Amateur and semi-professional players who shoot or collect want a piston trumpet in B-flat that looks like theirs and still plays as a serious instrument. It is black with bright brass accents. Its cartridge theme must belong to the working instrument and not be stuck on, and there must be room for an engraved badge. These players are used to the easy blowing of a medium-large bore. They carry the trumpet in a fitted case, hold it for hours, and expose it to breath moisture, sweat and summer stages. It is a premium product: looks, sound and repairability come before cost, but hand work must stay sensible.

The maker is a small brass-instrument workshop. It turns, mills, grinds, hones, bends, spins, presses, brazes, solders and lacquers. Outside firms offer laser cutting, casting, plating, engraving, moulding, springs and printed parts. The shop's bender takes tube down to a 20 mm centreline radius.

| Target or limit | Value |
|---|---|
| Yearly volume | 20 |
| Case compartment, mouthpiece fitted | 570 x 200 x 140 mm |
| Mass | at most 1.5 kg |
| Pitch | B-flat at A = 440 Hz, 18 to 27 °C |
| Valves, from the mouthpiece side of the player's hand | lower by 2, 1 and 3 semitones |
| Every valve combination | within 5 cents, with corrections made while playing |
| Button travel | at most 18 mm |
| Button force, trumpet upright | 1 to 4 N |
| Mouthpiece interface | standard trumpet shank: 1:20 taper, 9.7 mm tip, 25 mm engaged |
| Blowing pressure | 0.2 bar without noticeable leaks |
| Force on each finger hold (finger seated) and on the mouthpiece | 50 N |
| Resting on the bell's rim | bears its own weight |
| Letting water out | no slide removed, at most 10 N |
| Flat face for the badge | at least 40 mm across |

---

### How long the air column must be
B-flat at A = 440 has its reference at 116.5 Hz, so the acoustic length is 343 / (2 x 116.5) = 1.47 m. The case allows 570 mm, so the tube folds. The leadpipe runs forward on one side of the valves, the main slide turns back into the third valve, and the air leaves the first valve for a bow and the bell on the other side. Leadpipe and bell each lie 20 mm from the row of valves.

I take an 11.7 mm bore, in drawn tube 12.7 x 0.5 mm. The main slide shifts the pitch for temperature.

### Three loops that cannot all be right
Two, one and three semitones call for loops of 180, 88 and 278 mm. But added loops fall short in combination, because each valve then has a longer trumpet to lower.

- **First:** 2 x (23.5 + 49) + 30 = 175 mm.
- **Second:** 2 x 30 + 30 = 90 mm.
- **Third:** 2 x (23.5 + 100.5) + 30 = 278 mm.

The third is cut for its own note. Legs 8 mm longer would suit second and third together, but would leave the third valve alone about 15 cents flat, and a slide that is home can't go in any further. So the combinations are made up by drawing slides out. Second and third together give 368 mm against the 383 needed, which takes 7.5 mm on the third slide. First and third give 453 against 493 mm, which takes 20 mm. All three give 543 against 610 mm, which takes 30 mm on the third slide and 3.5 mm on the first. The third slide gets 30 mm of travel, and the first gets 20. A thumb saddle and a finger ring move them during play, and a thumb screw in a slotted link stops each one.

### Full bore through a 17 mm piston
The common piston is a thin tube with bent liners brazed in. It is lighter, but an 11.7 mm liner inside a 17 mm piston needs a far tighter bend than our 20 mm. I cut the passages into solid nickel silver instead: drilled and ball-milled to the full bore, then ground and lapped. I estimate 74 g for a whole valve, against some 50 g with liners.

The stroke is 16 mm. At the middle port two slanted mouths lie 16.4 mm apart, and each is 15.0 mm tall, which leaves a land of 1.4 mm. With the same slants a 14 mm stroke would run them together.

The piston has 0.02 mm of play in a honed brass casing, and oil seals it. An acetal guide lies through slots in the barrel above the piston. Its 5.5 and 3.5 mm lugs fit unlike notches in the casing, so the piston goes in one way round only.

The spring is 0.6 mm stainless wire, 10 mm across, with 12 coils and a rate of about 0.11 N/mm. It is squeezed 20 mm when up and 36 mm when down, which gives 2.2 to 4.0 N. Less 0.7 N of valve weight, the finger feels 1.5 to 3.3 N. Felts 2 mm thick stop both ends and set the ports in line.

### A leadpipe made of cartridges
One long tapered tube would need its own drawing mandrel, or a boring bar reaching 185 mm through an 8.7 mm hole. Six linked shells solve this and carry the theme. Each is 26 to 33 mm long plus a 3 mm lap, so the bar reaches about four diameters. Together they widen the bore from 8.7 to 11.4 mm. They are turned in C260 cartridge brass and left bright. Each button carries an inlay shaped like a shell head.

The badge is a 51 mm disc on the stay between the main slide's legs. Its bevel leaves 49 mm flat.

### Bends we can make and bends we cannot
The main bow has two 22.5 mm corners with a 20 mm straight between them, and the bell bow has a 37.25 mm radius. Both are bent from drawn tube. The valve slides' legs lie 19 mm apart, so their bows have a radius of 9.5 mm. Those are milled as two halves from C360 and brazed together. Wider legs would allow bent bows, but they would need to be at least 40 mm apart, and the ports and pistons would grow with them.

Slides run as ground 12.7 mm nickel-silver tubes in 12.73 mm brass bores, sealed with grease, or with oil on the first and third slides.

### A thin bell in two techniques
The bell is 427.5 mm long and 0.46 mm thick, and opens from 12.8 mm inside to 123 mm over the rim. Spinning all of it from one disc would mean a very deep, narrow draw. A single hammered sheet takes more hand skill. So the stem is two halves pressed over the mandrel and the last 32.5 mm is spun. All seams are brazed and burnished, and a 2 mm wire stiffens the rim.

Braces tie the bell to the second casing and the leadpipe. If the block brace at the second valve alone carried the 13 N of the trumpet on its rim, the stress beside it would be about 13 x 309 / 89 = 45 MPa. Soft C260 yields near 100 MPa.

### Finger holds and water
Hook and saddle are 6 x 2.4 mm nickel-silver wire, with a section modulus of 5.8 mm³. At 50 N the hook sees 50 x 8.5 / 5.8 = 73 MPa. The saddle sees about 95 MPa with the thumb 11 mm up. The ring shares the load between its two sides: 50 x 11.4 / (2 x 3.24) = 88 MPa at its foot, and somewhat more on the loaded side. Soft nickel silver yields near 170 MPa. Curved feet spread the load of hook and rods on the thin tubes.

A sprung key with a cork pad sits on the main bow and another on the third. The third has the shorter tail, 18.5 mm. At the end of its swing its spring is wound by 88°, or 1.54 rad. At about 88 N mm per radian the tail then needs 88 x 1.54 / 18.5 = 7.3 N.

### Bought parts and building order
The stop screws are bought: DIN 653, M3 x 10. Tube, wire, felt and cork come as stock.

1. Braze casings, spacers, knuckles and the second slide's fixed legs, then hone the bores.
2. Soft-solder the balusters, the other fixed slide legs (on parallel mandrels), the leadpipe, stays and bell.
3. Solder each moving slide while its legs stand in the fixed ones, then lap it in.
4. Buff, mask and lacquer. The mouthpiece is buffed too, but goes out for plating.
5. Fit the water keys to their slides, then the slides, stop screws, bottom caps, valves and mouthpiece.

### Check against the brief
- **Case:** met, 516 x 181 x 126 mm.
- **Mass:** met at about 1.3 kg. The solid pistons make it heavier than it could be.
- **Pitch:** to be tested. I estimate the main slide 8 mm out at 20 °C and 14 mm at 25 °C, so about 5.5 mm at 18 °C and 17 mm at 27 °C; it has 55 mm before a leg leaves its tube.
- **Valve tuning:** met by calculation. The third valve alone has the 278 mm it needs with its slide home, and the second alone is within 3 cents. The rest come within 5 cents with slides drawn out. The first alone needs 2.5 mm on the first slide, and first and second (265 against 278 mm) need 6.5 mm. Second and third together need the third slide 7.5 mm out, first and third 20 mm, and all three need it 30 mm out and the first slide 3.5 mm.
- **Button travel:** met, 16 mm.
- **Button force:** met by calculation, 1.5 to 3.3 N; oil friction is to be tested. With the valves tilted towards the horizontal it rises to about 4 N.
- **Mouthpiece interface:** met, 9.7 mm tip, 1:20 taper, 25 mm engaged.
- **Leaks at 0.2 bar:** to be tested.
- **50 N on holds and mouthpiece:** met in hook, saddle and ring with the finger seated; the soldered joints are to be pull-tested. The push on the mouthpiece runs along the leadpipe into its braces, and is to be tested with them. At the tip of its leg the saddle would see about 250 MPa and bend.
- **Resting on the rim:** met in the stem by calculation, 45 against 100 MPa; local denting is to be tested. I expect a knock of 30 N or more to bend the stem's tail.
- **Water:** met, about 7 N at worst.
- **Badge:** met, 49 mm.
- **Sweat, breath and summer stages:** not shown. The bright brass, button inlays included, has no clear coat in the model yet. One must be chosen, and tested with the black lacquer in sweat, breath moisture and heat.
- **Repair:** met for valves and water keys, which unscrew. Leadpipe and slides unsolder, but then need new lacquer.
- **Cost:** not costed; the hours of hand work are to be worked out too.

Other trade-offs remain. Where the slanted passages meet their ports, I estimate that only about 10.2 mm stays clear. Easy blowing is therefore still open: the trumpet must be played against a medium-large one, and if it is tighter, the passages need a gentler slant. Packed felts put the ports out of line and must be renewed. The bell bow is parallel, with a small step into the bell. The stop links are only butt-brazed, and join the pull test. Lacquer on the mouthpiece would wear at the lips. Flakes can be swallowed and bare brass can irritate the skin, so the mouthpiece is plated with silver and then gold instead, which adds an outside job.

design.py (build123d, millimetres) builds the pieces and their assembly, and ends with product, the parts list, where each made piece names the folder of its shop programs. Its other words: bodies: what moves as one, the first standing still; joins: how the copies of a body hold; joints: a tree, each at 0 in the pose drawn; holds_by: the pair that keeps a setting, or hand, or load; loose: taken away before the rest moves; stops: copies that meet at the end of a range; springs: their two ends; order: each copy with the way it comes from, and how far; show: about six seconds of the product at work; stands: false if it is held, hung or bolted down; comes_out: pulls right out; yearly: how many are made in a year; spec: the ratings, loads, sizes and flows of such a product. Part 1 of 2:

FILE: design.py
"""B-flat trumpet with three piston valves: black lacquer, a leadpipe of cartridge shells and a brass medallion."""
from math import cos, degrees, radians, sin, sqrt, tan

from build123d import *


# Tubing
BORE = 11.7  # medium-large trumpet bore
TUBE_D, TUBE_WALL = 12.7, 0.5  # drawn tube for the knuckles and the two large bows; the inner slide tubes are ground to the same size
OUTER_D, OUTER_BORE = 14, 12.73  # outer slide tubes; their close, greased fit on that tube seals a slide and holds it
SEAT_D = 12.8  # a hole in which that tube is soldered
LAP, KNUCKLE_LAP = 3, 5  # of a soldered joint, and of one on a knuckle
FERRULE, LONG_FERRULE, FERRULE_BEAD = 8, 12, 2
EDGE = 0.2  # broken edge
FINE = 0.5  # pitch of the threads on thin walls, which engage four turns or more and seat on a shoulder
RELIEF, RELIEF_IN = 1.1, 0.2  # width of a thread's relief, and how much wider than its thread one is inside

# Valve block: the second valve stands on the z axis, and heights count from the floor
VALVE_PITCH, STROKE = 25, 16
VALVE_X = {1: -VALVE_PITCH, 2: 0, 3: VALVE_PITCH}
CASING_D, CASING_FOOT, CASING_TOP = 19, 1.5, 87
PISTON_D, PISTON_PLAY = 17, 0.02  # a ground piston in a honed casing
CASING_BORE = PISTON_D + PISTON_PLAY
FUNNEL = 1.4  # length of the cone that leads a piston from the baluster into the casing
LOW_Z, LOOP_GAP = 36, 19  # lower tube of each loop, and from there to the upper one
MID_Z = LOW_Z + LOOP_GAP / 2
SLIDE_TURN, SIDE_TURN, SECOND_WAY = 45, 60, 254
PORTS = {  # bearings of the low port, the middle port and the two loop ports
    1: (180 - SIDE_TURN, 0, 180 + SLIDE_TURN), 2: (0, 180, SECOND_WAY), 3: (180, -SIDE_TURN, SLIDE_TURN)}
CROSS_Y = 1.5  # the knuckles between the casings lie behind the middle, which widens the second valve's sealing lands
SPACER_D, SPACER_SINK, SPACER_COVE, SPACER_ZS = 6, 0.6, 4, (15, 68.5)
COPE_R = 8.55  # the knuckles are hollowed to end just behind the casing's bore
KNUCKLE_R = 20
SIDE_Y = 20  # leadpipe in front of the valves, bell behind them
SLIDE_STUB = 7.8
SIDE_STUB = (SIDE_Y - KNUCKLE_R * (1 - cos(radians(SIDE_TURN)))) / sin(radians(SIDE_TURN))
BALUSTER_D, BALUSTER_BORE, BALUSTER_FOOT, BALUSTER_TOP = 20.2, 18.6, 75, 123
BALUSTER_BEAD, BALUSTER_COLLAR, TOP_THREAD = 3.5, 22.4, 21
CAP_THREAD, CAP_GAP = 4.5, 0.2  # depth of either cap's socket, and the room left in it when its rim seats
CAP_SEAT_LAND, CAP_SEAT_SLOPE = 0.4, 1.1  # of the collars on which the caps seat
BALUSTER_H, BALUSTER_SEAT = BALUSTER_TOP - BALUSTER_FOOT - CAP_GAP, BALUSTER_TOP - BALUSTER_FOOT - CAP_THREAD
TOP_CAP_D, TOP_CAP_H, CROWN_D, CROWN_H, WELL_D, CAP_PLATE = 22.6, 5.5, 17, 1.5, 13.5, 3
BOTTOM_CAP_D, BOTTOM_CAP_H, VENT_D = 20.4, CASING_FOOT - CAP_GAP + CAP_THREAD, 3

# Pistons: each is one piece, with passages at the full bore cut into it; brazed liners are too tight to bend
PISTON_FOOT, PISTON_TOP, STUB_H, DRILL_POINT = 28, 79, 2.5, 118
FOOT_BORE, FOOT_DEPTH, STUB_BORE, STUB_DEPTH = 15.5, 1.2, 10.5, 2  # both ends are hollowed as far as the passages allow
KNEES = {  # where the two holes of each passage meet: open, lower loop, upper loop
    1: ((0, 0, 38.5), (-1.5, -0.5, 53.5), (0, 0, 68.5)),
    2: ((1, 0.5, 38), (1.5, -0.5, 54), (0.5, 0.5, 69)),
    3: ((-0.5, 0.5, 38), (-0.5, 1.5, 53.5), (0, 0, 68.5))}
MOUTH_SPREAD = 0.2  # the two tall, slanted mouths for the middle port each lie this far off it, which leaves a land between them
BARREL_D, BARREL_HEAD, BARREL_BORE, BARREL_H, STEM_THREAD, STEM_GRIP = 12.5, 13.6, 11.5, 40, 12, 4.5
LUGS, LUG_PLAY = {1: 5.5, -1: 3.5}, 0.1  # the guide's wide lug (+x) and narrow one (-x): a piston seats one way round only
GUIDE_D, GUIDE_H, GUIDE_SHOULDER, NUB_H, NOTCH_H = BALUSTER_BORE - 0.3, 2, 3.5, 2, 3
GUIDE_Z, SLOT_R = CASING_TOP - NOTCH_H, 1.6
SLOT_FROM = GUIDE_Z - PISTON_TOP - SLOT_R - 0.4
SLOT_TO = GUIDE_Z - PISTON_TOP + GUIDE_H + NUB_H + STROKE + SLOT_R + 0.4
STEM_Z = PISTON_TOP + BARREL_H
STEM_D = 5
STEM_HOLE = STEM_D + 0.7  # also lets air in above the piston
COLLAR_D, COLLAR_H, CUP_D, CUP_TOP = 14.5, 2, 7, 1  # the stem's collar and the hollow under it
FELT = 2  # the stop at either end of the stroke; its thickness sets the ports in line
SPRING_D, SPRING_WIRE, SPRING_COILS, SPRING_FREE = 10, 0.6, 12, 48.5  # stout enough to stand straight
NUB_D, PILOT_H = 8.6, 1  # the guide's nub and the stem's pilot centre the spring
SPRING_Z = GUIDE_Z + GUIDE_H
SPRING_FITTED = STEM_Z - STEM_GRIP - SPRING_Z
BUTTON_Z = BALUSTER_TOP + CAP_PLATE + FELT + STROKE
BUTTON_D, BUTTON_H, BOSS_D, BOSS_H, BUTTON_THREAD, BUTTON_STUD = 16.5, 5, 12, 2, 3, 5
INLAY_D, INLAY_H, INLAY_SEAT, INLAY_SINK, PRIMER_D = 15, 2.5, 11, 1.5, 5
INLAY_BORE, INLAY_WEB = 9.5, 1  # hollow below

# Mouthpiece and leadpipe
LEAD_Z, RECEIVER_X = 110.5, -153
SHANK_TIP, SHANK_TAPER, SHANK_IN, SHANK_GAP = 9.7, 1 / 20, 25, 2.5  # standard trumpet shank, 1:20
MOUTH_L, RIM_D, CUP_MOUTH, CUP_DEPTH, CUP_FLOOR, THROAT = 72, 27.5, 16.5, 10, 8, 3.7
SHANK_DRAW = 4.5  # the taper runs on outside the receiver, so that the shank still seats when it has worn
BACKBORE_L, BACKBORE_END = 55, 8.5  # one taper from the throat to the tip
SHELL_X, SHELL_D, SHELL_SEAT, BAND_D, BAND_L = -119, 12.4, 12.5, 13.6, 3.6
SHELL_LENGTHS = (26, 33, 33, 33, 33, 27)
SHELL_BORES = (8.7, 9.1, 9.6, 10.1, 10.6, 11, 11.4)  # the shells are the tapered airway
SHELL_LAND = 6  # parallel at the small end of each taper
LEAD_END = SHELL_X + sum(SHELL_LENGTHS)
STRIP_W, STRIP_T = 6, 2.4  # flat wire of hook and saddle, wide enough for a finger's full force
HOOK_X, HOOK_R, HOOK_TURN, HOOK_FOOT, HOOK_TIP = 53, 8.5, 155, 7, 11

# Slides
MAIN_MOUTH, MAIN_CORNER = 158, 173.5
MAIN_INNER, STAGGER = 64, 3  # the lower leg, which enters first
MAIN_R = 22.5  # two corners with a straight between them for the bender's clamp
MAIN_GAP = LEAD_Z - MID_Z
MAIN_BUTT = MAIN_MOUTH + LONG_FERRULE / 2
REACH = {1: 49, 2: 30, 3: 100.5}  # of each bow: from the knuckle, the second from its casing's axis
TRAVEL = {1: 20, 3: 30}
BOW_D = 13.8  # the valve slides' bows are too tight to bend, so each is two milled halves, brazed together
TIP_GAP = 0.5  # at the end of an inner tube
LEAD_IN, LEAD_IN_L = 0.25, 0.5  # chamfer on each inner tube's tip and in each outer tube's mouth
SOCKET_DRILL = 12.5  # goes a little deeper than the reamer of a main tube's socket
SECOND_SOCKET = CASING_D / 2 + 0.5
KNOB_D, KNOB_NECK, KNOB_H = 5, 3, 5.5
FLANGE_L, FLANGE_ARC, FLANGE_T, FLANGE_R = 20, 56, 1.52, 1.5  # its arc is in degrees round the tube
RING_X, RING_D, RING_BORE, RING_W, RING_SINK = 30.5, 24.6, 21, 6, 0.5  # wide enough for a finger's full force
SADDLE_X, SADDLE_R, SADDLE_FLAT, SADDLE_LEG, SADDLE_LEAN = 11, 10.5, 5.5, 18.5, 9
STOP_BACK, STOP_Y, STOP_D, STOP_L, STOP_HEAD, STOP_HEAD_H = 16, 11.3, 3, 10, 12, 2.5  # DIN 653 thumb screw M3
POST_T, POST_FROM, POST_TO, POST_W = 6.35, 1.8, 8.5, 6.4
NECK_D, NECK_L = 3.1, 2  # room for the plain neck under that screw's head
LINK_T, LINK_W, LINK_SLOT, TONGUE = 2.28, 7, 3.8, 4.2

# Bell: a seamed stem and a spun flare, brazed edge to edge and dressed flush
BELL_D, BELL_L, BELL_WALL, BELL_RISE = 123, 427.5, 0.46, 1.2
BELL_SEAM = 395
BELL_TAIL, BELL_FLARE = SEAT_D / 2, 0.55  # inside radius at the tail; exponent of the horn curve
WIRE_D, CURL_R, CURL_TURN = 2, 1.03, 270  # rim wire and the edge rolled round it
BELL_BOW_X, BELL_BOW_LEG, BELL_LAP = -121, 15, 6  # the bow is a tube of its own, soldered into the bell's tail
BELL_BOW_R = (LEAD_Z - LOW_Z) / 2

# Braces and medallion
BRACE_W, BRACE_L, STAY_T, STAY_W, STAY_WAIST, STAY_FOOT = 10, 11, 6.35, 8.5, 4.5, 5  # behind the leadpipe and the medallion
BRACE_DROP = 1.5  # keeps the bell's brace under the baluster's collar
MEDAL_X, MEDAL_D, MEDAL_T, MEDAL_BEVEL = 122, 51, 1.5, 1
ROD_D, ROD_R, ROD_FOOT = 3.5, 5.5, 7
FOOT_L, FOOT_W, FOOT_T, FOOT_SHIFT = 16, 8, 0.91, 1  # thin plates that spread the load of hook, braces and stay on the tubes
FRONT_BRACE_X, REAR_BRACE_X = (148.5, 116.5), (-69.5, -99)  # where each leaves the leadpipe and meets the bell

# Water keys, each in a frame on its pivot: x away from the bow, y toward the tail
KEYS = {  # bow's outer radius, bearings of pivot and drain, length of the tail
    "main": (MAIN_R + TUBE_D / 2, -24, -54, 25.5), "third": (LOOP_GAP / 2 + BOW_D / 2, -5, -50, 18.5)}
KEY_SWING = {"main": 25.9, "third": 36}  # until the tip of the tail lies on the bow
PIVOT_H, PIVOT_D, PIVOT_THREAD, PIVOT_HEAD, PIVOT_HEAD_H, PIVOT_SLOT = 7.5, 3.5, 2.5, 4.8, 1.8, 0.8
PIVOT_PITCH, PIVOT_TIP, PIVOT_RELIEF = 0.45, 3.8, 0.9
LEVER_T, LEVER_W, HUB_R = 4.76, 2.4, 3
FORK_R, FORK_FLOOR, FORK_BASE = 3, 4.3, 1.8
FORK_NEAR, FORK_FAR = LEVER_T / 2 + 0.05, -14  # the two sides of the gap
SLEEVE_D, SLEEVE_L = 5, -FORK_FAR - FORK_NEAR  # carries the coil, and keeps the lever over its nipple
FORK_FRONT, FORK_BACK = FORK_NEAR + 1.5, FORK_FAR - 4
NIPPLE_D, NIPPLE_H, NIPPLE_RIM, DRAIN_D, DRAIN_SEAT = 5.5, 1.2, 3.7, 3, 4  # a narrow rim sinks into the cork
CORK_D, CORK_T, CORK_SQUEEZE, KEY_CUP_D, KEY_CUP_H, KEY_CUP_FLOOR = 7, 2, 0.25, 8.5, 2, 0.8  # the cork in its cup
CUP_BACK = NIPPLE_H + CORK_T - CORK_SQUEEZE + KEY_CUP_FLOOR
COIL_WIRE, COIL_R, COIL_PITCH, COIL_FROM, COIL_TURN, COIL_Z = 1.1, 3.3, 1.12, 188, 2737, -13.3
COIL_FOOT, COIL_ARM, COIL_BEND, COIL_CROSS = 5, 5.8, 2.2, 5.5
COIL_FREE = -52  # the spring is wound this much tighter when it is fitted

LOW = (Align.CENTER, Align.CENTER, Align.MIN)
HIGH = (Align.CENTER, Align.CENTER, Align.MAX)
ALONG_X, UPRIGHT = Rot(0, 90, 0), Rot(90, 0, 0)  # lay a piece's z along +x; stand its x-y plane up, facing the viewer


def polar(r, bearing, z=0):
    return Vector(r * cos(radians(bearing)), r * sin(radians(bearing)), z)


def half_section(*corners):
    """Half the section of a turned piece. A corner is (diameter, z), or (diameter, z, radius) where an arc leads to it."""
    with BuildSketch(Plane.XZ) as section:
        with BuildLine():
            for a, b in zip(corners, corners[1:] + corners[:1]):
                ends = (a[0] / 2, a[1]), (b[0] / 2, b[1])
                if len(b) == 3:
                    RadiusArc(*ends, -b[2])
                else:
                    Line(*ends)
        make_face()
    return section.sketch


def bead(d, z, width):
    """Corners of a bead on diameter d, from z upward."""
    return (d, z), (d, z + width, 0.75 * width)


def drilled(d, depth, at):
    """The room that a twist drill leaves, from the plane `at` along its normal."""
    point = d / 2 / tan(radians(DRILL_POINT / 2))
    with BuildPart() as hole:
        revolve(half_section((0, 0), (d, 0), (d, depth), (0, depth + point)), Axis.Z)
    return at * hole.part


def tube(d, bore, length):
    with BuildPart() as piece:
        with BuildSketch():
            Circle(d / 2)
            Circle(bore / 2, mode=Mode.SUBTRACT)
        extrude(amount=length)
    return piece.part


def bent(line, d, bore=0):
    with BuildPart() as piece:
        with BuildSketch(Plane(line @ 0, z_dir=line % 0)):
            Circle(d / 2)
            if bore:
                Circle(bore / 2, mode=Mode.SUBTRACT)
        sweep(path=line)
    return piece.part


def strip(line):
    """Flat wire, bent in the x-y plane."""
    with BuildPart() as piece:
        with BuildSketch(Plane(line @ 0, x_dir=(0, 0, 1), z_dir=line % 0)):
            RectangleRounded(STRIP_W, STRIP_T, 0.5)
        sweep(path=line)
    return piece.part


def curved_plate(r, length, thickness, arc):
    """Lies on top of a tube of radius r that runs along x."""
    with BuildPart() as plate:
        with BuildSketch(Plane.YZ):
            Circle(r + thickness)
            Circle(r, mode=Mode.SUBTRACT)
            Polygon((0, 0), *[polar(2 * r, 90 + side * arc / 2) for side in (-1, 1)], align=None, mode=Mode.INTERSECT)
        extrude(amount=length / 2, both=True)
        fillet(plate.edges().sort_by(SortBy.LENGTH)[:4], FLANGE_R)
    return plate.part


# ---- Valve block

def casing_ports(n):
    """Places inside the casing, each with x pointing out through its port."""
    low, middle, loop = PORTS[n]
    ports = (low, LOW_Z), (middle, MID_Z), (loop, LOW_Z), (loop, LOW_Z + LOOP_GAP)
    return [Pos(0, CROSS_Y if bearing in (0, 180) else 0, z) * Rot(0, 0, bearing) for bearing, z in ports]


def port_mouth(port, d):
    """Where a port's axis crosses the diameter d."""
    return (port * Pos(sqrt(d ** 2 / 4 - port.position.Y ** 2), 0, 0)).position


def make_casing(n):
    root, seat = CASING_D - 0.7, BOTTOM_CAP_H
    with BuildPart() as casing:
        revolve(half_section((CASING_BORE, CASING_FOOT), (root, CASING_FOOT), (CASING_D, CASING_FOOT + 0.35), (CASING_D, seat - RELIEF),
                             (root, seat - RELIEF), (root, seat), (BOTTOM_CAP_D, seat), (BOTTOM_CAP_D, seat + CAP_SEAT_LAND),
                             (CASING_D, seat + CAP_SEAT_LAND + CAP_SEAT_SLOPE), (CASING_D, CASING_TOP), (BALUSTER_BORE, CASING_TOP),
                             (CASING_BORE, CASING_TOP - FUNNEL)), Axis.Z)
        with Locations(*[port * ALONG_X for port in casing_ports(n)]):
            Cylinder(SEAT_D / 2, CASING_D, align=LOW, mode=Mode.SUBTRACT)
        for side, lug in LUGS.items():  # notches for the guide
            with Locations((side * CASING_D / 2, 0, GUIDE_Z)):
                Box(CASING_D / 2, lug + LUG_PLAY, NOTCH_H, align=LOW, mode=Mode.SUBTRACT)
    return casing.part


def make_baluster():
    """The upper part of a casing: it covers the guide notches and carries the top cap."""
    height, socket, seat = BALUSTER_H, CASING_TOP - BALUSTER_FOOT, BALUSTER_SEAT
    with BuildPart() as baluster:
        revolve(half_section((CASING_D + 0.1, 0), (BALUSTER_D, 0), *bead(BALUSTER_D, 0.5, BALUSTER_BEAD),
                             *bead(BALUSTER_D, BALUSTER_BEAD + 1, BALUSTER_BEAD), (BALUSTER_D, seat - CAP_SEAT_LAND - CAP_SEAT_SLOPE),
                             (BALUSTER_COLLAR, seat - CAP_SEAT_LAND), (BALUSTER_COLLAR, seat), (BALUSTER_D, seat),
                             (BALUSTER_D, seat + RELIEF), (TOP_THREAD, seat + RELIEF),
                             (TOP_THREAD, height - 0.35), (TOP_THREAD - 0.7, height), (BALUSTER_BORE, height),
                             (BALUSTER_BORE, socket), (CASING_D + 0.1, socket)), Axis.Z)
    return baluster.part


def make_spacer(hollowed=True):
    """Its ends are hollowed to the two casings, whose axes run along x."""
    end = (VALVE_PITCH - CASING_D) / 2 + SPACER_SINK
    with BuildPart() as spacer:
        revolve(half_section((0, -end), (SPACER_D, -end), (SPACER_D, 1 - end), (SPACER_D, end - 1, -SPACER_COVE), (SPACER_D, end), (0, end)), Axis.Z)
        if hollowed:
            with Locations((0, 0, -VALVE_PITCH / 2), (0, 0, VALVE_PITCH / 2)):
                Cylinder(CASING_D / 2, 2 * SPACER_D, rotation=(0, 90, 0), mode=Mode.SUBTRACT)
    return spacer.part


def knuckle_line(stub, turn, straights):
    """Out of the casing, whose axis is at the origin, and round into line with the slide."""
    with BuildLine() as line:
        start = Line((stub - straights[0], 0), (stub, 0))
        arc = JernArc(start @ 1, start % 1, KNUCKLE_R, turn)
        PolarLine(arc @ 1, straights[1], turn)
    return line.wire()


def make_knuckle(stub, turn):
    with BuildPart() as knuckle:
        add(bent(knuckle_line(stub, turn, (stub, KNUCKLE_LAP)), TUBE_D, BORE))
        Cylinder(COPE_R, 2 * TUBE_D, mode=Mode.SUBTRACT)
    return knuckle.part


def make_slide_knuckle():
    return make_knuckle(SLIDE_STUB, SLIDE_TURN)


def make_side_knuckle():
    return make_knuckle(SIDE_STUB, SIDE_TURN)


def make_cross_knuckle():
    with BuildPart() as knuckle:
        with BuildSketch(Plane.YZ):
            Circle(TUBE_D / 2)
            Circle(BORE / 2, mode=Mode.SUBTRACT)
        extrude(amount=VALVE_PITCH)
        with Locations((0, -CROSS_Y), (VALVE_PITCH, -CROSS_Y)):
            Cylinder(COPE_R, 2 * TUBE_D, mode=Mode.SUBTRACT)
    return knuckle.part


def make_top_cap():
    skirt, shoulder = -CAP_THREAD, TOP_CAP_H - CROWN_H
    with BuildPart() as cap:
        revolve(half_section((TOP_THREAD, skirt), (TOP_CAP_D, skirt), *bead(TOP_CAP_D, skirt + 2.5, 3), (TOP_CAP_D - 0.6, 2),
                             (CROWN_D, shoulder, 8), (CROWN_D, TOP_CAP_H - 0.8), (CROWN_D - 1.6, TOP_CAP_H, 0.8),
                             (WELL_D, TOP_CAP_H), (WELL_D, CAP_PLATE), (STEM_HOLE, CAP_PLATE), (STEM_HOLE, 0),
                             (TOP_THREAD + RELIEF_IN, 0), (TOP_THREAD + RELIEF_IN, -RELIEF), (TOP_THREAD, -RELIEF)), Axis.Z)
    return cap.part


def make_bottom_cap():
    height, floor = BOTTOM_CAP_H, BOTTOM_CAP_H - CAP_THREAD
    with BuildPart() as cap:
        revolve(half_section((VENT_D, 0), (BOTTOM_CAP_D - 1.6, 0), (BOTTOM_CAP_D, 0.8, 0.8), *bead(BOTTOM_CAP_D, height - 3.5, 3),
                             (BOTTOM_CAP_D, height), (CASING_D, height), (CASING_D, floor + RELIEF),
                             (CASING_D + RELIEF_IN, floor + RELIEF), (CASING_D + RELIEF_IN, floor), (VENT_D, floor)), Axis.Z)
    return cap.part


# ---- Valves

def passages(n):
    """(mouth, knee, mouth) of a piston's passages. The lowest is in line when it is up, the other two when it is down."""
    low, middle, loop_low, loop_high = [port_mouth(port, PISTON_D) for port in casing_ports(n)]
    down, spread = Vector(0, 0, STROKE), Vector(0, 0, MOUTH_SPREAD)
    mouths = (low, middle - spread), (low + down, loop_low + down), (middle + down + spread, loop_high + down)
    return [(a, Vector(knee), b) for (a, b), knee in zip(mouths, KNEES[n])]


def make_piston(n):
    stub, foot, top = BARREL_BORE - 0.1, PISTON_FOOT + FOOT_DEPTH, PISTON_TOP - STUB_DEPTH
    with BuildPart() as piston:
        revolve(half_section((0, foot), (FOOT_BORE, foot), (FOOT_BORE, PISTON_FOOT), (PISTON_D - 0.8, PISTON_FOOT), (PISTON_D, PISTON_FOOT + 0.4),
                             (PISTON_D, PISTON_TOP - EDGE), (PISTON_D - 2 * EDGE, PISTON_TOP), (stub, PISTON_TOP),
                             (stub, PISTON_TOP + STUB_H), (STUB_BORE, PISTON_TOP + STUB_H), (STUB_BORE, top), (0, top)), Axis.Z)
        for a, knee, b in passages(n):
            with BuildLine() as line:
                Polyline(a * 2 - knee, knee, b * 2 - knee)
            with BuildSketch(Plane(a * 2 - knee, z_dir=knee - a)):
                Circle(BORE / 2)
            sweep(path=line.wire(), transition=Transition.ROUND, mode=Mode.SUBTRACT)
    return piston.part

def make_spring_barrel():
    thread = BARREL_H - STEM_GRIP - 1
    with BuildPart() as barrel:
        revolve(half_section((BARREL_BORE + 2 * EDGE, 0), (BARREL_D, 0), (BARREL_D, thread - 2), (BARREL_HEAD, thread - 0.5), (BARREL_HEAD, BARREL_H),
                             (STEM_THREAD, BARREL_H), (STEM_THREAD, thread), (BARREL_BORE, thread), (BARREL_BORE, EDGE)), Axis.Z)
        for side, lug in LUGS.items():
            with BuildSketch(Plane.YZ):
                with Locations((0, (SLOT_FROM + SLOT_TO) / 2)):
                    RectangleRounded(lug + LUG_PLAY, SLOT_TO - SLOT_FROM, SLOT_R)
            extrude(amount=side * BARREL_D, mode=Mode.SUBTRACT)
    return barrel.part

def guide_flank():
    """Corners of one side of the guide, from the wide lug to the narrow one."""
    wide, narrow = LUGS[1] / 2, LUGS[-1] / 2
    return (GUIDE_D, wide), (-GUIDE_SHOULDER, wide), (narrow - wide - GUIDE_SHOULDER, narrow), (-GUIDE_D, narrow)


def make_valve_guide():
    """Lies across the barrel with its lugs in the casing's notches; the baluster centres it, and the spring stands over its nub."""
    with BuildPart() as guide:
        Cylinder(GUIDE_D / 2, GUIDE_H, align=LOW)
        Cylinder(NUB_D / 2, GUIDE_H + NUB_H, align=LOW)
        with BuildSketch() as plan:
            Polygon(*guide_flank(), *[(x, -y) for x, y in reversed(guide_flank())], align=None)
            fillet(plan.vertices().group_by(Axis.X)[1], SLOT_R)
        extrude(amount=GUIDE_H + NUB_H, mode=Mode.INTERSECT)
    return guide.part


def make_valve_spring():
    return tube(SPRING_D, SPRING_D - 2 * SPRING_WIRE, SPRING_FITTED)


def make_stem():
    top, root = BUTTON_Z - STEM_Z, STEM_THREAD - 0.8
    with BuildPart() as stem:
        revolve(half_section((CUP_D, -STEM_GRIP - PILOT_H), (NUB_D, -STEM_GRIP - PILOT_H), (NUB_D, -STEM_GRIP),
                             (root, -STEM_GRIP), (STEM_THREAD, 0.4 - STEM_GRIP), (STEM_THREAD, -RELIEF),
                             (root, -RELIEF), (root, 0), (COLLAR_D, 0), (COLLAR_D, COLLAR_H), (STEM_D, COLLAR_H), (STEM_D, top),
                             (0, top), (0, CUP_TOP), (CUP_D, CUP_TOP)), Axis.Z)
        with Locations((0, 0, top)):
            Hole(BUTTON_THREAD / 2, BUTTON_STUD + 1.5)
        add(drilled(BUTTON_THREAD - FINE, BUTTON_STUD + 3, Plane.XY.offset(top).reverse()), mode=Mode.SUBTRACT)
    return stem.part


def make_stem_felt():
    return tube(COLLAR_D - 0.5, STEM_D + 0.1, FELT)


def make_cap_felt():
    return tube(WELL_D - 0.2, STEM_HOLE + 0.3, FELT)


def make_button():
    root = BUTTON_THREAD - 0.7
    with BuildPart() as button:
        revolve(half_section((0, -BUTTON_STUD), (root, -BUTTON_STUD), (BUTTON_THREAD, 0.35 - BUTTON_STUD), (BUTTON_THREAD, -RELIEF),
                             (root, -RELIEF), (root, 0), (BOSS_D, 0), (BOSS_D + 1, BOSS_H), *bead(BUTTON_D, BOSS_H, 2.5),
                             (INLAY_D + 0.4, BUTTON_H), (0, BUTTON_H)), Axis.Z)
        with Locations((0, 0, BUTTON_H)):
            Hole(INLAY_SEAT / 2, INLAY_SINK + 0.3)
    return button.part


def make_inlay():
    """The head of a cartridge shell, base upward, with its primer pocket."""
    with BuildPart() as inlay:
        revolve(half_section((0, INLAY_H - INLAY_WEB), (INLAY_BORE, INLAY_H - INLAY_WEB), (INLAY_BORE, -INLAY_SINK),
                             (INLAY_SEAT - 0.1, -INLAY_SINK), (INLAY_SEAT - 0.1, 0), (INLAY_D, 0),
                             (INLAY_D, INLAY_H - 0.6), (INLAY_D - 1.2, INLAY_H, 0.6), (0, INLAY_H)), Axis.Z)
        with Locations((0, 0, INLAY_H)):
            Hole(PRIMER_D / 2, 0.3)
    return inlay.part


# ---- Mouthpiece and leadpipe

def make_mouthpiece():
    """The tip of the shank is at the origin."""
    shank, rim = SHANK_IN + SHANK_DRAW, MOUTH_L
    with BuildPart() as mouthpiece:
        revolve(half_section(
            (BACKBORE_END, 0), (SHANK_TIP, 0), (SHANK_TIP + shank * SHANK_TAPER, shank), (12.4, shank + 0.7),  # shank
            *bead(12.4, shank + 1, 2.5), *bead(12.4, shank + 5.5, 4), (11, rim - 29), (13, rim - 24, -6),  # collar and neck
            (20.5, rim - 18, 12), (23, rim - 10.5), (RIM_D, rim - 8), (RIM_D, rim - 2.5), (RIM_D - 5, rim, 2.5),  # bowl and rim
            (CUP_MOUTH + 3, rim), (CUP_MOUTH, rim - 1.5, 1.5), (CUP_FLOOR, rim - CUP_DEPTH, -11),  # cup
            (THROAT, rim - CUP_DEPTH - (CUP_FLOOR - THROAT) / 2 / tan(radians(DRILL_POINT / 2))),
            (THROAT, BACKBORE_L)), Axis.Z)
    return mouthpiece.part


def make_receiver():
    length, socket = SHELL_X + LAP - RECEIVER_X, SHANK_IN + SHANK_GAP
    with BuildPart() as receiver:
        revolve(half_section((SHANK_TIP + SHANK_IN * SHANK_TAPER, 0), (SHELL_D, 0), *bead(SHELL_D, 0.3, 2), (SHELL_D, length - EDGE),
                             (SHELL_D - 2 * EDGE, length), (SHELL_BORES[0], length), (SHELL_BORES[0], socket), (SHANK_TIP - SHANK_GAP * SHANK_TAPER, socket)), Axis.Z)
    return receiver.part


def band(z):
    """Corners of the band at a joint of the leadpipe."""
    return (BAND_D - 0.5, z), (BAND_D, z + 0.25), (BAND_D, z + BAND_L - 0.25), (BAND_D - 0.5, z + BAND_L)


def make_shell(n):
    """Its band takes the end of the piece before it; the last one has a second band and goes into the main slide's tube."""
    length, small, large = SHELL_LENGTHS[n - 1], SHELL_BORES[n - 1], SHELL_BORES[n]
    d, tail = SHELL_D, []
    if n == len(SHELL_LENGTHS):
        d = TUBE_D
        tail = [(SHELL_D, length - BAND_L - 0.35), *band(length - BAND_L), (d, length)]
    with BuildPart() as shell:
        revolve(half_section((SHELL_SEAT, 0), *band(0), (SHELL_D, BAND_L), *tail, (d, length + LAP - EDGE), (d - 2 * EDGE, length + LAP),
                             (large, length + LAP), (small, LAP + SHELL_LAND), (small, LAP), (SHELL_SEAT, LAP)), Axis.Z)
    return shell.part


def hook_line():
    with BuildLine() as line:
        foot = Line((HOOK_FOOT, 0), (0, 0))
        arc = JernArc(foot @ 1, foot % 1, HOOK_R, -HOOK_TURN)
        PolarLine(arc @ 1, HOOK_TIP, 180 - HOOK_TURN)
    return line.wire()


def make_finger_hook():
    return strip(hook_line())


# ---- Slides

def knuckle_end(stub, turn):
    """Where a knuckle's bend ends, along and across the trumpet from its casing's axis."""
    a = radians(turn)
    return stub * cos(a) + KNUCKLE_R * sin(a), stub * sin(a) + KNUCKLE_R * (1 - cos(a))


SLIDE_X, SLIDE_Y = knuckle_end(SLIDE_STUB, SLIDE_TURN)
SIDE_X = VALVE_PITCH + knuckle_end(SIDE_STUB, SIDE_TURN)[0]
INNER = {1: REACH[1] - KNUCKLE_LAP - LAP - TIP_GAP, 2: REACH[2] - LAP - SECOND_SOCKET - TIP_GAP,
         3: REACH[3] - KNUCKLE_LAP - LAP - TIP_GAP, "lower": MAIN_INNER, "upper": MAIN_INNER - STAGGER}
OUTER = {1: REACH[1] - FERRULE, 3: REACH[3] - LONG_FERRULE, "upper": MAIN_MOUTH - LEAD_END, "lower": MAIN_MOUTH - SIDE_X}
SEAT = {1: KNUCKLE_LAP, 3: KNUCKLE_LAP, "upper": LAP, "lower": KNUCKLE_LAP}
SOCKET = {leg: INNER[leg] - (MAIN_BUTT - MAIN_MOUTH) + TIP_GAP for leg in ("upper", "lower")}


def make_inner_tube(which):
    """Its tip is at the origin."""
    with BuildPart() as inner:
        revolve(half_section((BORE, 0), (TUBE_D - 2 * LEAD_IN, 0), (TUBE_D, LEAD_IN_L), (TUBE_D, INNER[which]), (BORE, INNER[which])), Axis.Z)
    return inner.part


def make_outer_tube(which):
    """Its solder seat is at the origin. From there to the tip of its inner tube, a main tube keeps the trumpet's bore."""
    mouth, seat, airway = OUTER[which], SEAT[which], [(OUTER_BORE, SEAT[which])]
    if which in SOCKET:
        end = mouth - SOCKET[which]
        airway = [(OUTER_BORE, end), (SOCKET_DRILL, end), (SOCKET_DRILL, end - TIP_GAP), (BORE, end - TIP_GAP), (BORE, seat)]
    with BuildPart() as outer:
        revolve(half_section((SEAT_D, 0), (OUTER_D, 0), (OUTER_D, mouth), (OUTER_BORE + 2 * LEAD_IN, mouth), (OUTER_BORE, mouth - LEAD_IN_L),
                             *airway, (SEAT_D, seat)), Axis.Z)
    return outer.part


def make_second_outer_tube():
    """Knuckle and outer tube in one; the casing's axis runs along y through the origin."""
    mouth = REACH[2] - FERRULE
    with BuildPart() as outer:
        revolve(half_section((BORE, 5), (TUBE_D, 5), (TUBE_D, CASING_D / 2), (OUTER_D, CASING_D / 2), (OUTER_D, mouth),
                             (OUTER_BORE + 2 * LEAD_IN, mouth), (OUTER_BORE, mouth - LEAD_IN_L), (OUTER_BORE, SECOND_SOCKET), (BORE, SECOND_SOCKET)), Axis.Z)
        Cylinder(COPE_R, 2 * OUTER_D, rotation=(90, 0, 0), mode=Mode.SUBTRACT)
    return outer.part


def make_ferrule(length=FERRULE):
    with BuildPart() as ferrule:
        revolve(half_section((SEAT_D, 0), *bead(OUTER_D, 0, FERRULE_BEAD), (OUTER_D, length), (SEAT_D, length)), Axis.Z)
    return ferrule.part


def make_long_ferrule():
    return make_ferrule(LONG_FERRULE)


def make_bow_half():
    with BuildPart() as bow:
        with BuildSketch(Plane((0, -LOOP_GAP / 2, 0), x_dir=(0, 0, 1), z_dir=(1, 0, 0))):
            Circle(BOW_D / 2)
            Circle(BORE / 2, mode=Mode.SUBTRACT)
        revolve(axis=Axis.Z, revolution_arc=180)
        with BuildSketch(Plane.YZ):  # spigots for the ferrules
            with GridLocations(LOOP_GAP, 0, 2, 1):
                Circle(TUBE_D / 2)
                Circle(BORE / 2, mode=Mode.SUBTRACT)
        extrude(amount=-LAP)
        split(bisect_by=Plane.XY)
    return bow.part


def drain_place(key, hand=1):
    """On the crown of a bow, with z pointing out of it. The back half of a bow has the other hand."""
    crown, _, drain, _ = KEYS[key]
    return Rot(0, 0, hand * drain) * Pos(crown, 0, 0) * Rot(0, 90, 0)


def with_drain(bow, place):
    with BuildPart() as drained:
        add(bow)
        with Locations(place):
            Cylinder(DRAIN_SEAT / 2, 6, mode=Mode.SUBTRACT)
    return drained.part


def make_third_bow_half(hand):
    return with_drain(make_bow_half(), drain_place("third", hand))


def main_bow_line():
    """The centre of the lower corner is the origin."""
    butt, top = MAIN_BUTT - MAIN_CORNER, MAIN_GAP - MAIN_R
    with BuildLine() as line:
        FilletPolyline((butt, -MAIN_R), (MAIN_R, -MAIN_R), (MAIN_R, top), (butt, top), radius=MAIN_R)
    return line.wire()


def make_main_bow():
    return with_drain(bent(main_bow_line(), TUBE_D, BORE), drain_place("main"))


def make_pull_knob():
    with BuildPart() as knob:
        revolve(half_section((0, 0), (KNOB_D - 1, 0), (KNOB_D - 1, 0.5), (KNOB_NECK, 1), (KNOB_NECK, KNOB_H - 3.4), (KNOB_D, KNOB_H - 2.2),
                             (KNOB_D, KNOB_H - 1.5), (KNOB_D - 3, KNOB_H, 1.5), (0, KNOB_H)), Axis.Z)
    return knob.part


def make_flange():
    """The foot of ring and saddle."""
    return curved_plate(OUTER_D / 2, FLANGE_L, FLANGE_T, FLANGE_ARC)


FLANGE_TOP = OUTER_D / 2 + FLANGE_T
RING_RISE = FLANGE_TOP + RING_D / 2 - RING_SINK


def make_finger_ring():
    with BuildPart() as ring:
        with BuildSketch():
            Circle(RING_D / 2)
            Circle(RING_BORE / 2, mode=Mode.SUBTRACT)
        extrude(amount=RING_W / 2, both=True)
        chamfer(ring.edges().filter_by(GeomType.CIRCLE), EDGE)
        with Locations((0, -RING_RISE)):  # its seat on the flange
            Cylinder(FLANGE_TOP, RING_D, rotation=(0, 90, 0), mode=Mode.SUBTRACT)
    return ring.part


def saddle_line():
    with BuildLine() as line:
        leg = Line((SADDLE_FLAT / 2 + SADDLE_R, SADDLE_R + SADDLE_LEG), (SADDLE_FLAT / 2 + SADDLE_R, SADDLE_R))
        first = JernArc(leg @ 1, leg % 1, SADDLE_R, -90)
        flat = PolarLine(first @ 1, SADDLE_FLAT, 180)
        second = JernArc(flat @ 1, flat % 1, SADDLE_R, SADDLE_LEAN - 90)
        PolarLine(second @ 1, SADDLE_LEG + 2.5, 90 + SADDLE_LEAN)
    return line.wire()


def make_thumb_saddle():
    return strip(saddle_line())


def make_stop_post():
    """Stands on a fixed tube whose axis is the z axis; the stop screw goes through it along y."""
    with BuildPart() as post:
        with BuildSketch() as outline:
            with Locations((STOP_Y + POST_W / 2, POST_FROM)):
                Rectangle(STOP_Y - 1, POST_TO - POST_FROM, align=(Align.MAX, Align.MIN))
            chamfer(outline.vertices().group_by(Axis.Y)[-1].sort_by(Axis.X)[0], 1.5)
            Circle(OUTER_D / 2, mode=Mode.SUBTRACT)
        extrude(amount=POST_T / 2, both=True)
        with Locations((STOP_Y, POST_TO)):
            Cylinder(STOP_D / 2, 2 * POST_TO, rotation=(90, 0, 0), mode=Mode.SUBTRACT)
            Cylinder(NECK_D / 2, 2 * NECK_L, rotation=(90, 0, 0), mode=Mode.SUBTRACT)
    return post.part


def make_stop_link(n):
    """Its tongue is brazed to the moving ferrule, and the stop screw stands in its slot."""
    far = STOP_BACK + TRAVEL[n] - (LINK_SLOT - STOP_D) / 2
    with BuildPart() as link:
        with BuildSketch():
            with Locations((0, STOP_Y)):
                RectangleRounded(far + LINK_W / 2, LINK_W, 2, align=(Align.MAX, Align.CENTER))
            with Locations((0, OUTER_D / 2)):
                Rectangle(TONGUE, STOP_Y - OUTER_D / 2, align=(Align.MAX, Align.MIN))
            SlotCenterPoint(((1 - far - STOP_BACK) / 2, STOP_Y), (-far, STOP_Y), LINK_SLOT, mode=Mode.SUBTRACT)
        extrude(amount=LINK_T / 2, both=True)
    return link.part


def make_stop_screw():
    with BuildPart() as screw:
        Cylinder(STOP_HEAD / 2, STOP_HEAD_H, align=LOW)
        chamfer(screw.edges().filter_by(GeomType.CIRCLE), 0.3)
        with PolarLocations(STOP_HEAD / 2, 34):  # straight knurl
            Box(0.6, 0.6, STOP_HEAD_H, rotation=(0, 0, 45), align=LOW, mode=Mode.SUBTRACT)
        Cylinder(STOP_D / 2, STOP_L, align=HIGH)
    return screw.part


# ---- Bell

RIM_R = BELL_D / 2 - BELL_WALL - CURL_R  # to the middle of the rim wire
BELL_MOUTH = RIM_R - 0.35
BELL_CREST = BELL_L / ((BELL_MOUTH / BELL_TAIL) ** (1 / BELL_FLARE) - 1)


def bell_point(z, out=0):
    """(radius, z) on the horn curve at z from the tail, moved `out` from the inside face."""
    left = BELL_L + BELL_CREST - z
    r = BELL_MOUTH * (BELL_CREST / left) ** BELL_FLARE
    slope = BELL_FLARE * r / left
    return Vector(r, z) + Vector(1, -slope).normalized() * out


def bell_stations(start, end, count):
    """Places along the bell, closer together toward the flare."""
    far = BELL_L + BELL_CREST
    return [far - (far - start) * ((far - end) / (far - start)) ** (k / count) for k in range(count + 1)]


def bell_way(z):
    return (bell_point(z) - bell_point(z, 1)).rotate(Axis.Z, -90)


def bell_curve(start, end, out):
    return Spline(*[bell_point(z, out) for z in bell_stations(start, end, 16)], tangents=(bell_way(start), bell_way(end)))


def make_bell_stem_half():
    with BuildPart() as half:
        with BuildSketch(Plane.XZ):
            with BuildLine():
                inside, outside = bell_curve(0, BELL_SEAM + 1, 0), bell_curve(0, BELL_SEAM + 1, BELL_WALL)
                Line(inside @ 0, outside @ 0)
                Line(inside @ 1, outside @ 1)
            make_face()
        revolve(axis=Axis.Z, revolution_arc=180)
        split(bisect_by=Plane.XY.offset(BELL_SEAM), keep=Keep.BOTTOM)
    return half.part


WIRE_AT = bell_point(BELL_L, BELL_WALL + CURL_R)
LIP = 0.96 * radians(CURL_TURN) * (CURL_R + BELL_WALL / 2)  # the metal that is rolled


def make_bell(rolled=True):
    """The flare. As spun, its edge runs straight on; it is then rolled round the rim wire."""
    with BuildPart() as bell:
        with BuildSketch(Plane.XZ):
            with BuildLine():
                ends = []
                for out in (0, BELL_WALL):
                    wall = bell_curve(BELL_SEAM - 1, BELL_L, out)
                    if rolled:
                        edge = JernArc(wall @ 1, wall % 1, BELL_WALL + CURL_R - out, -CURL_TURN)
                    else:
                        edge = PolarLine(wall @ 1, LIP, direction=wall % 1)
                    ends.append((wall @ 0, edge @ 1))
                for pair in zip(*ends):
                    Line(*pair)
            make_face()
        revolve(axis=Axis.Z)
        split(bisect_by=Plane.XY.offset(BELL_SEAM))
    return bell.part


def make_rim_wire():
    with BuildPart() as wire:
        Torus(WIRE_AT.X, WIRE_D / 2)
    return wire.part


def bell_bow_line():
    """The centre of the bend is the origin."""
    with BuildLine() as line:
        leg = Line((-SIDE_X - KNUCKLE_LAP - BELL_BOW_X, -BELL_BOW_R), (0, -BELL_BOW_R))
        arc = JernArc(leg @ 1, leg % 1, BELL_BOW_R, BELL_RISE - 180)
        PolarLine(arc @ 1, BELL_BOW_LEG, BELL_RISE)
    return line.wire()


def make_bell_bow():
    return bent(bell_bow_line(), TUBE_D, BORE)


BELL_BOW = Pos(BELL_BOW_X, SIDE_Y, LOW_Z + BELL_BOW_R) * UPRIGHT
BELL = BELL_BOW * Rot(0, 0, BELL_RISE) * Pos(BELL_BOW_LEG - BELL_LAP, BELL_BOW_R) * ALONG_X


def bell_at(x):
    """Centre and outside radius of the bell's stem at x along the trumpet."""
    z = (x - BELL.position.X) / cos(radians(BELL_RISE))
    return (BELL * Pos(0, 0, z)).position, bell_point(z, BELL_WALL).X


# ---- Braces and medallion

CRADLES = {  # radius of the tube, how far the brace lies under its axis, and its slope
    "leadpipe": (SHELL_D / 2 + 0.03, 0, 0), "bell": (bell_at(BRACE_L / 2)[1] + 0.03, BRACE_DROP, BELL_RISE)}

def make_casing_brace(which):
    """A block between a tube along x through the origin and a baluster, hollowed to both."""
    r, drop, slope = CRADLES[which]
    with BuildPart() as brace:
        with Locations((0, 0, -drop)):
            Box(BRACE_L, SIDE_Y, BRACE_W, align=(Align.CENTER, Align.MIN, Align.CENTER))
        Cylinder(r, 2 * BRACE_L, rotation=(0, 90 + slope, 0), mode=Mode.SUBTRACT)
        with Locations((0, SIDE_Y)):
            Cylinder(BALUSTER_D / 2, 2 * BRACE_W, mode=Mode.SUBTRACT)
    return brace.part


def stay(span, d):
    """Cradles two rounds of diameter d that lie `span` apart."""
    with BuildPart() as brace:
        with BuildSketch():
            Rectangle(span, STAY_W, align=(Align.MIN, Align.CENTER))
            with Locations((0, 0), (span, 0)):
                Circle(d / 2 + 0.03, mode=Mode.SUBTRACT)
            with Locations((span / 2, -STAY_W / 2)):
                SlotOverall(span - d - 2 * STAY_FOOT, 2 * (STAY_W - STAY_WAIST), mode=Mode.SUBTRACT)
        extrude(amount=STAY_T / 2, both=True)
    return brace.part


def make_main_stay():
    return stay(MAIN_GAP, OUTER_D + 2 * FOOT_T)  # stands on a foot at each end


STAY_WAY = Vector(0, SIDE_Y + SLIDE_Y, LOW_Z - MID_Z)

def make_third_stay():
    return stay(STAY_WAY.length, OUTER_D)  # between the main and the third slide


FOOT_R = {"shell": SHELL_D / 2, "tube": OUTER_D / 2, "bell": bell_at(FRONT_BRACE_X[1])[1]}


def make_foot(on):
    return curved_plate(FOOT_R[on], FOOT_L, FOOT_T, degrees(FOOT_W / (FOOT_R[on] + FOOT_T / 2)))


def slanted_brace(lead_x, bell_x, lead_r, bell_r):
    """One end of the rod lies along the leadpipe, the other along the bell, and the span arches between them.
    Gives its line, its place and the places of its two feet."""
    def on_bell(x):
        centre, r = bell_at(x)
        return centre + Vector(0, -1, 0.1).normalized() * r

    middle, along = on_bell(bell_x - FOOT_SHIFT), on_bell(bell_x - FOOT_L / 2) - on_bell(bell_x + FOOT_L / 2)
    lead = Plane((lead_x + FOOT_SHIFT, -SIDE_Y, LEAD_Z), (1, 0, 0), (0, 1, 0.6))
    bell = Plane(middle, along, along.cross(Vector(0, -0.1, -1))).offset(-bell_r)
    (start, first), (end, last) = [[foot.from_local_coords((x - FOOT_SHIFT, 0, r + FOOT_T + ROD_D / 2)) for x in (0, ROD_FOOT)]
                                   for foot, r in ((lead, lead_r), (bell, bell_r))]
    corners = first, start, start + Vector(-5, 2, 4.5), end + Vector(5, -3.5, 3), end, last
    return FilletPolyline(*[corner - start for corner in corners], radius=ROD_R).wire(), Pos(start), (lead.location, bell.location)


FRONT_LINE, FRONT_BRACE, FRONT_FEET = slanted_brace(*FRONT_BRACE_X, FOOT_R["tube"], FOOT_R["bell"])
REAR_LINE, REAR_BRACE, REAR_FEET = slanted_brace(*REAR_BRACE_X, FOOT_R["shell"], FOOT_R["tube"])


def make_front_brace():
    return bent(FRONT_LINE, ROD_D)


def make_rear_brace():
    return bent(REAR_LINE, ROD_D)


def make_medallion():
    with BuildPart() as medallion:
        Cylinder(MEDAL_D / 2, MEDAL_T, align=LOW)
        chamfer(medallion.edges().sort_by(Axis.Z)[-1], MEDAL_BEVEL)
    return medallion.part


# ---- Water keys

def pivot_place(key):
    crown, pivot, _, _ = KEYS[key]
    return Rot(0, 0, pivot) * Pos(crown + PIVOT_H, 0, 0)


def make_lever(key):
    crown, pivot, drain, tail = KEYS[key]
    span = radians(pivot - drain)
    back = crown + CUP_BACK + LEVER_W / 2
    knee = (back - (crown + PIVOT_H) * cos(span)) / sin(span)
    cup = Vector(-crown - PIVOT_H, 0) + polar(back, drain - pivot)
    with BuildPart() as lever:
        with BuildSketch():
            with BuildLine():
                arm = FilletPolyline(cup, (0, -knee), (0, 8), radius=8)
                TangentArc(arm @ 1, (-2.3, tail), tangent=(0, 1))
                offset(amount=LEVER_W / 2)
            make_face()
            Circle(HUB_R)
        extrude(amount=LEVER_T / 2, both=True)
        Hole(PIVOT_D / 2)
    return lever.part


def make_key_fork():
    """Carries the lever and, beside it, the spring; its pedestal is hollowed to sit on a bow."""
    near, far, floor = FORK_FRONT, FORK_BACK, FORK_FLOOR + FORK_BASE
    with BuildPart() as fork:
        with BuildSketch(Plane.XY.offset(far)):
            Circle(FORK_R)
            Rectangle(floor, 2 * FORK_R, align=(Align.MAX, Align.CENTER))
        extrude(amount=near - far)
        Box(PIVOT_H + 2, 2 * FORK_R, 2 * near, align=(Align.MAX, Align.CENTER, Align.CENTER))
        with Locations((-FORK_FLOOR, 0, FORK_FAR)):
            Box(2 * FORK_FLOOR, 2 * FORK_R, FORK_NEAR - FORK_FAR, align=(Align.MIN, Align.CENTER, Align.MIN), mode=Mode.SUBTRACT)
        with Locations((-PIVOT_H - BOW_D / 2, 0, 0)):
            Cylinder(BOW_D / 2, 2 * FORK_R, rotation=(90, 0, 0), mode=Mode.SUBTRACT)
        Cylinder(PIVOT_D / 2, near, align=LOW, mode=Mode.SUBTRACT)
        Cylinder(PIVOT_THREAD / 2, -far, align=HIGH, mode=Mode.SUBTRACT)
    return fork.part


def make_pivot_screw():
    """Its shoulder, at the origin, seats on the far ear, so that it can't pinch the fork."""
    shank, head, root = PIVOT_D - 0.05, FORK_FRONT - FORK_FAR + 0.1, PIVOT_THREAD - 0.6
    with BuildPart() as screw:
        revolve(half_section((0, -PIVOT_TIP), (root, -PIVOT_TIP), (PIVOT_THREAD, 0.3 - PIVOT_TIP), (PIVOT_THREAD, -PIVOT_RELIEF),
                             (root, -PIVOT_RELIEF), (root, 0), (shank, 0), (shank, head), (PIVOT_HEAD, head),
                             (PIVOT_HEAD, head + PIVOT_HEAD_H - 0.4), (PIVOT_HEAD - 0.8, head + PIVOT_HEAD_H), (0, head + PIVOT_HEAD_H)), Axis.Z)
        with BuildSketch(Plane.YZ):
            with Locations((0, head + PIVOT_HEAD_H)):
                SlotOverall(PIVOT_HEAD_H, PIVOT_SLOT, rotation=90)
        extrude(amount=PIVOT_HEAD, both=True, mode=Mode.SUBTRACT)
    return screw.part


def make_key_sleeve():
    return tube(SLEEVE_D, PIVOT_D, SLEEVE_L)


def key_spring_line():
    """One leg lies on the fork's floor; the other crosses under the lever's tail."""
    with BuildLine() as line:
        coil = Helix(COIL_PITCH, COIL_PITCH * COIL_TURN / 360, COIL_R, mode=Mode.PRIVATE).moved(Location((0, 0, COIL_Z), COIL_FROM))
        Line(coil @ 0 - polar(COIL_FOOT, COIL_FROM + 90), coil @ 0)
        add(coil)
        corner = coil @ 1 + polar(COIL_ARM, COIL_FROM + COIL_TURN + 90)
        FilletPolyline(coil @ 1, corner, corner + Vector(0, 0, COIL_CROSS), radius=COIL_BEND)
    return line.wire()


def make_key_spring():
    return bent(key_spring_line(), COIL_WIRE)


def make_nipple():
    with BuildPart() as nipple:
        revolve(half_section((DRAIN_D, -0.7), (DRAIN_SEAT - 0.1, -0.7), (DRAIN_SEAT - 0.1, 0), (NIPPLE_D, 0), (NIPPLE_D, 0.4),
                             (NIPPLE_RIM, NIPPLE_H), (DRAIN_D, NIPPLE_H)), Axis.Z)
    return nipple.part


def make_key_cup():
    with BuildPart() as cup:
        Cylinder(KEY_CUP_D / 2, KEY_CUP_H, align=HIGH)
        chamfer(cup.edges().sort_by(Axis.Z)[-1], EDGE)
        with Locations((0, 0, -KEY_CUP_FLOOR)):
            Cylinder(CORK_D / 2 + 0.05, KEY_CUP_H, align=HIGH, mode=Mode.SUBTRACT)
    return cup.part


def make_key_cork():
    with BuildPart() as cork:
        Cylinder(CORK_D / 2, CORK_T, align=HIGH)
    return cork.part


# ---- Places. A slide's frame lies on its lower tube, with x the way it is drawn out.

SLIDE = {1: Pos(-VALVE_PITCH - SLIDE_X, -SLIDE_Y, LOW_Z) * Rot(0, 0, 180), 2: Pos(0, 0, LOW_Z) * Rot(0, 0, SECOND_WAY),
         3: Pos(VALVE_PITCH + SLIDE_X, SLIDE_Y, LOW_Z), "main": Pos(0, -SIDE_Y, MID_Z)}
BOW = {n: SLIDE[n] * Pos(REACH[n], 0, LOOP_GAP / 2) * UPRIGHT for n in REACH}
KEY_BOW = {"main": SLIDE["main"] * Pos(MAIN_CORNER, 0, MAIN_R) * UPRIGHT, "third": BOW[3]}
PIVOT = {key: KEY_BOW[key] * pivot_place(key) for key in KEYS}
DRAIN = {key: KEY_BOW[key] * drain_place(key) for key in KEYS}
STOP = {n: SLIDE[n] * Pos(REACH[n], 0, 0) * Rot(turn, 0, 0) for n, turn in ((1, 180), (3, -20))}
SHELL_XS = [SHELL_X + sum(SHELL_LENGTHS[:k]) for k in range(len(SHELL_LENGTHS))]
BACKWARD, TURNED_OVER = Rot(0, -90, 0), Rot(180, 0, 0)


def on_slide(n, x, z=0, way=ALONG_X):
    return SLIDE[n] * Pos(x, 0, z) * way


def outer_places(n):
    """The lower outer tube is fixed and the upper one moves."""
    return on_slide(n, 0), on_slide(n, REACH[n], LOOP_GAP, BACKWARD)


def inner_places(n):
    """The lower inner tube moves; the upper one is fixed, and enters first."""
    return on_slide(n, KNUCKLE_LAP + TIP_GAP), on_slide(n, KNUCKLE_LAP + INNER[n], LOOP_GAP, BACKWARD)


def on_lead(x, way=ALONG_X):
    return on_slide("main", x, MAIN_GAP, way)


STAY_FEET = on_lead(MEDAL_X, TURNED_OVER), on_slide("main", MEDAL_X, 0, Rot())


def on_valves(z, piece):
    return [Pos(x, 0, z) * piece for x in VALVE_X.values()]


def in_port(n, port, flip=0):
    return Pos(VALVE_X[n], 0, 0) * casing_ports(n)[port] * Rot(flip, 0, 0)


if __name__ == "__main__":
    slide_knuckle, side_knuckle, cross_knuckle, spacer = make_slide_knuckle(), make_side_knuckle(), make_cross_knuckle(), make_spacer()
    ferrule, long_ferrule, bow_half, flange = make_ferrule(), make_long_ferrule(), make_bow_half(), make_flange()
    shell_foot, tube_foot, stem_half = make_foot("shell"), make_foot("tube"), make_bell_stem_half()
    assembly = Compound(children=[
        Pos(VALVE_X[1], 0, 0) * make_casing(1),  # First casing-1
        Pos(VALVE_X[2], 0, 0) * make_casing(2),  # Second casing-1
        Pos(VALVE_X[3], 0, 0) * make_casing(3),  # Third casing-1
        *on_valves(BALUSTER_FOOT, make_baluster()),  # Baluster
        *[Pos(VALVE_X[n] + VALVE_PITCH / 2, 0, z) * ALONG_X * spacer for n in (1, 2) for z in SPACER_ZS],  # Spacer
        *[in_port(n, port) * cross_knuckle for n, port in ((1, 1), (2, 0))],  # Cross knuckle
        *[in_port(n, port, 180) * slide_knuckle for n in (1, 3) for port in (2, 3)],  # Slide knuckle
        *[in_port(n, port) * side_knuckle for n, port in ((3, 1), (1, 0))],  # Side knuckle
        *on_valves(BALUSTER_TOP, make_top_cap()),  # Top cap
        *on_valves(BALUSTER_TOP + CAP_PLATE, make_cap_felt()),  # Cap felt
        *on_valves(0, make_bottom_cap()),  # Bottom cap
        Pos(VALVE_X[1], 0, 0) * make_piston(1),  # First piston-1
        Pos(VALVE_X[2], 0, 0) * make_piston(2),  # Second piston-1
        Pos(VALVE_X[3], 0, 0) * make_piston(3),  # Third piston-1
        *on_valves(PISTON_TOP, make_spring_barrel()),  # Spring barrel
        *on_valves(GUIDE_Z, make_valve_guide()),  # Valve guide
        *on_valves(SPRING_Z, make_valve_spring()),  # Valve spring
        *on_valves(STEM_Z, make_stem()),  # Stem
        *on_valves(STEM_Z + COLLAR_H, make_stem_felt()),  # Stem felt
        *on_valves(BUTTON_Z, make_button()),  # Button
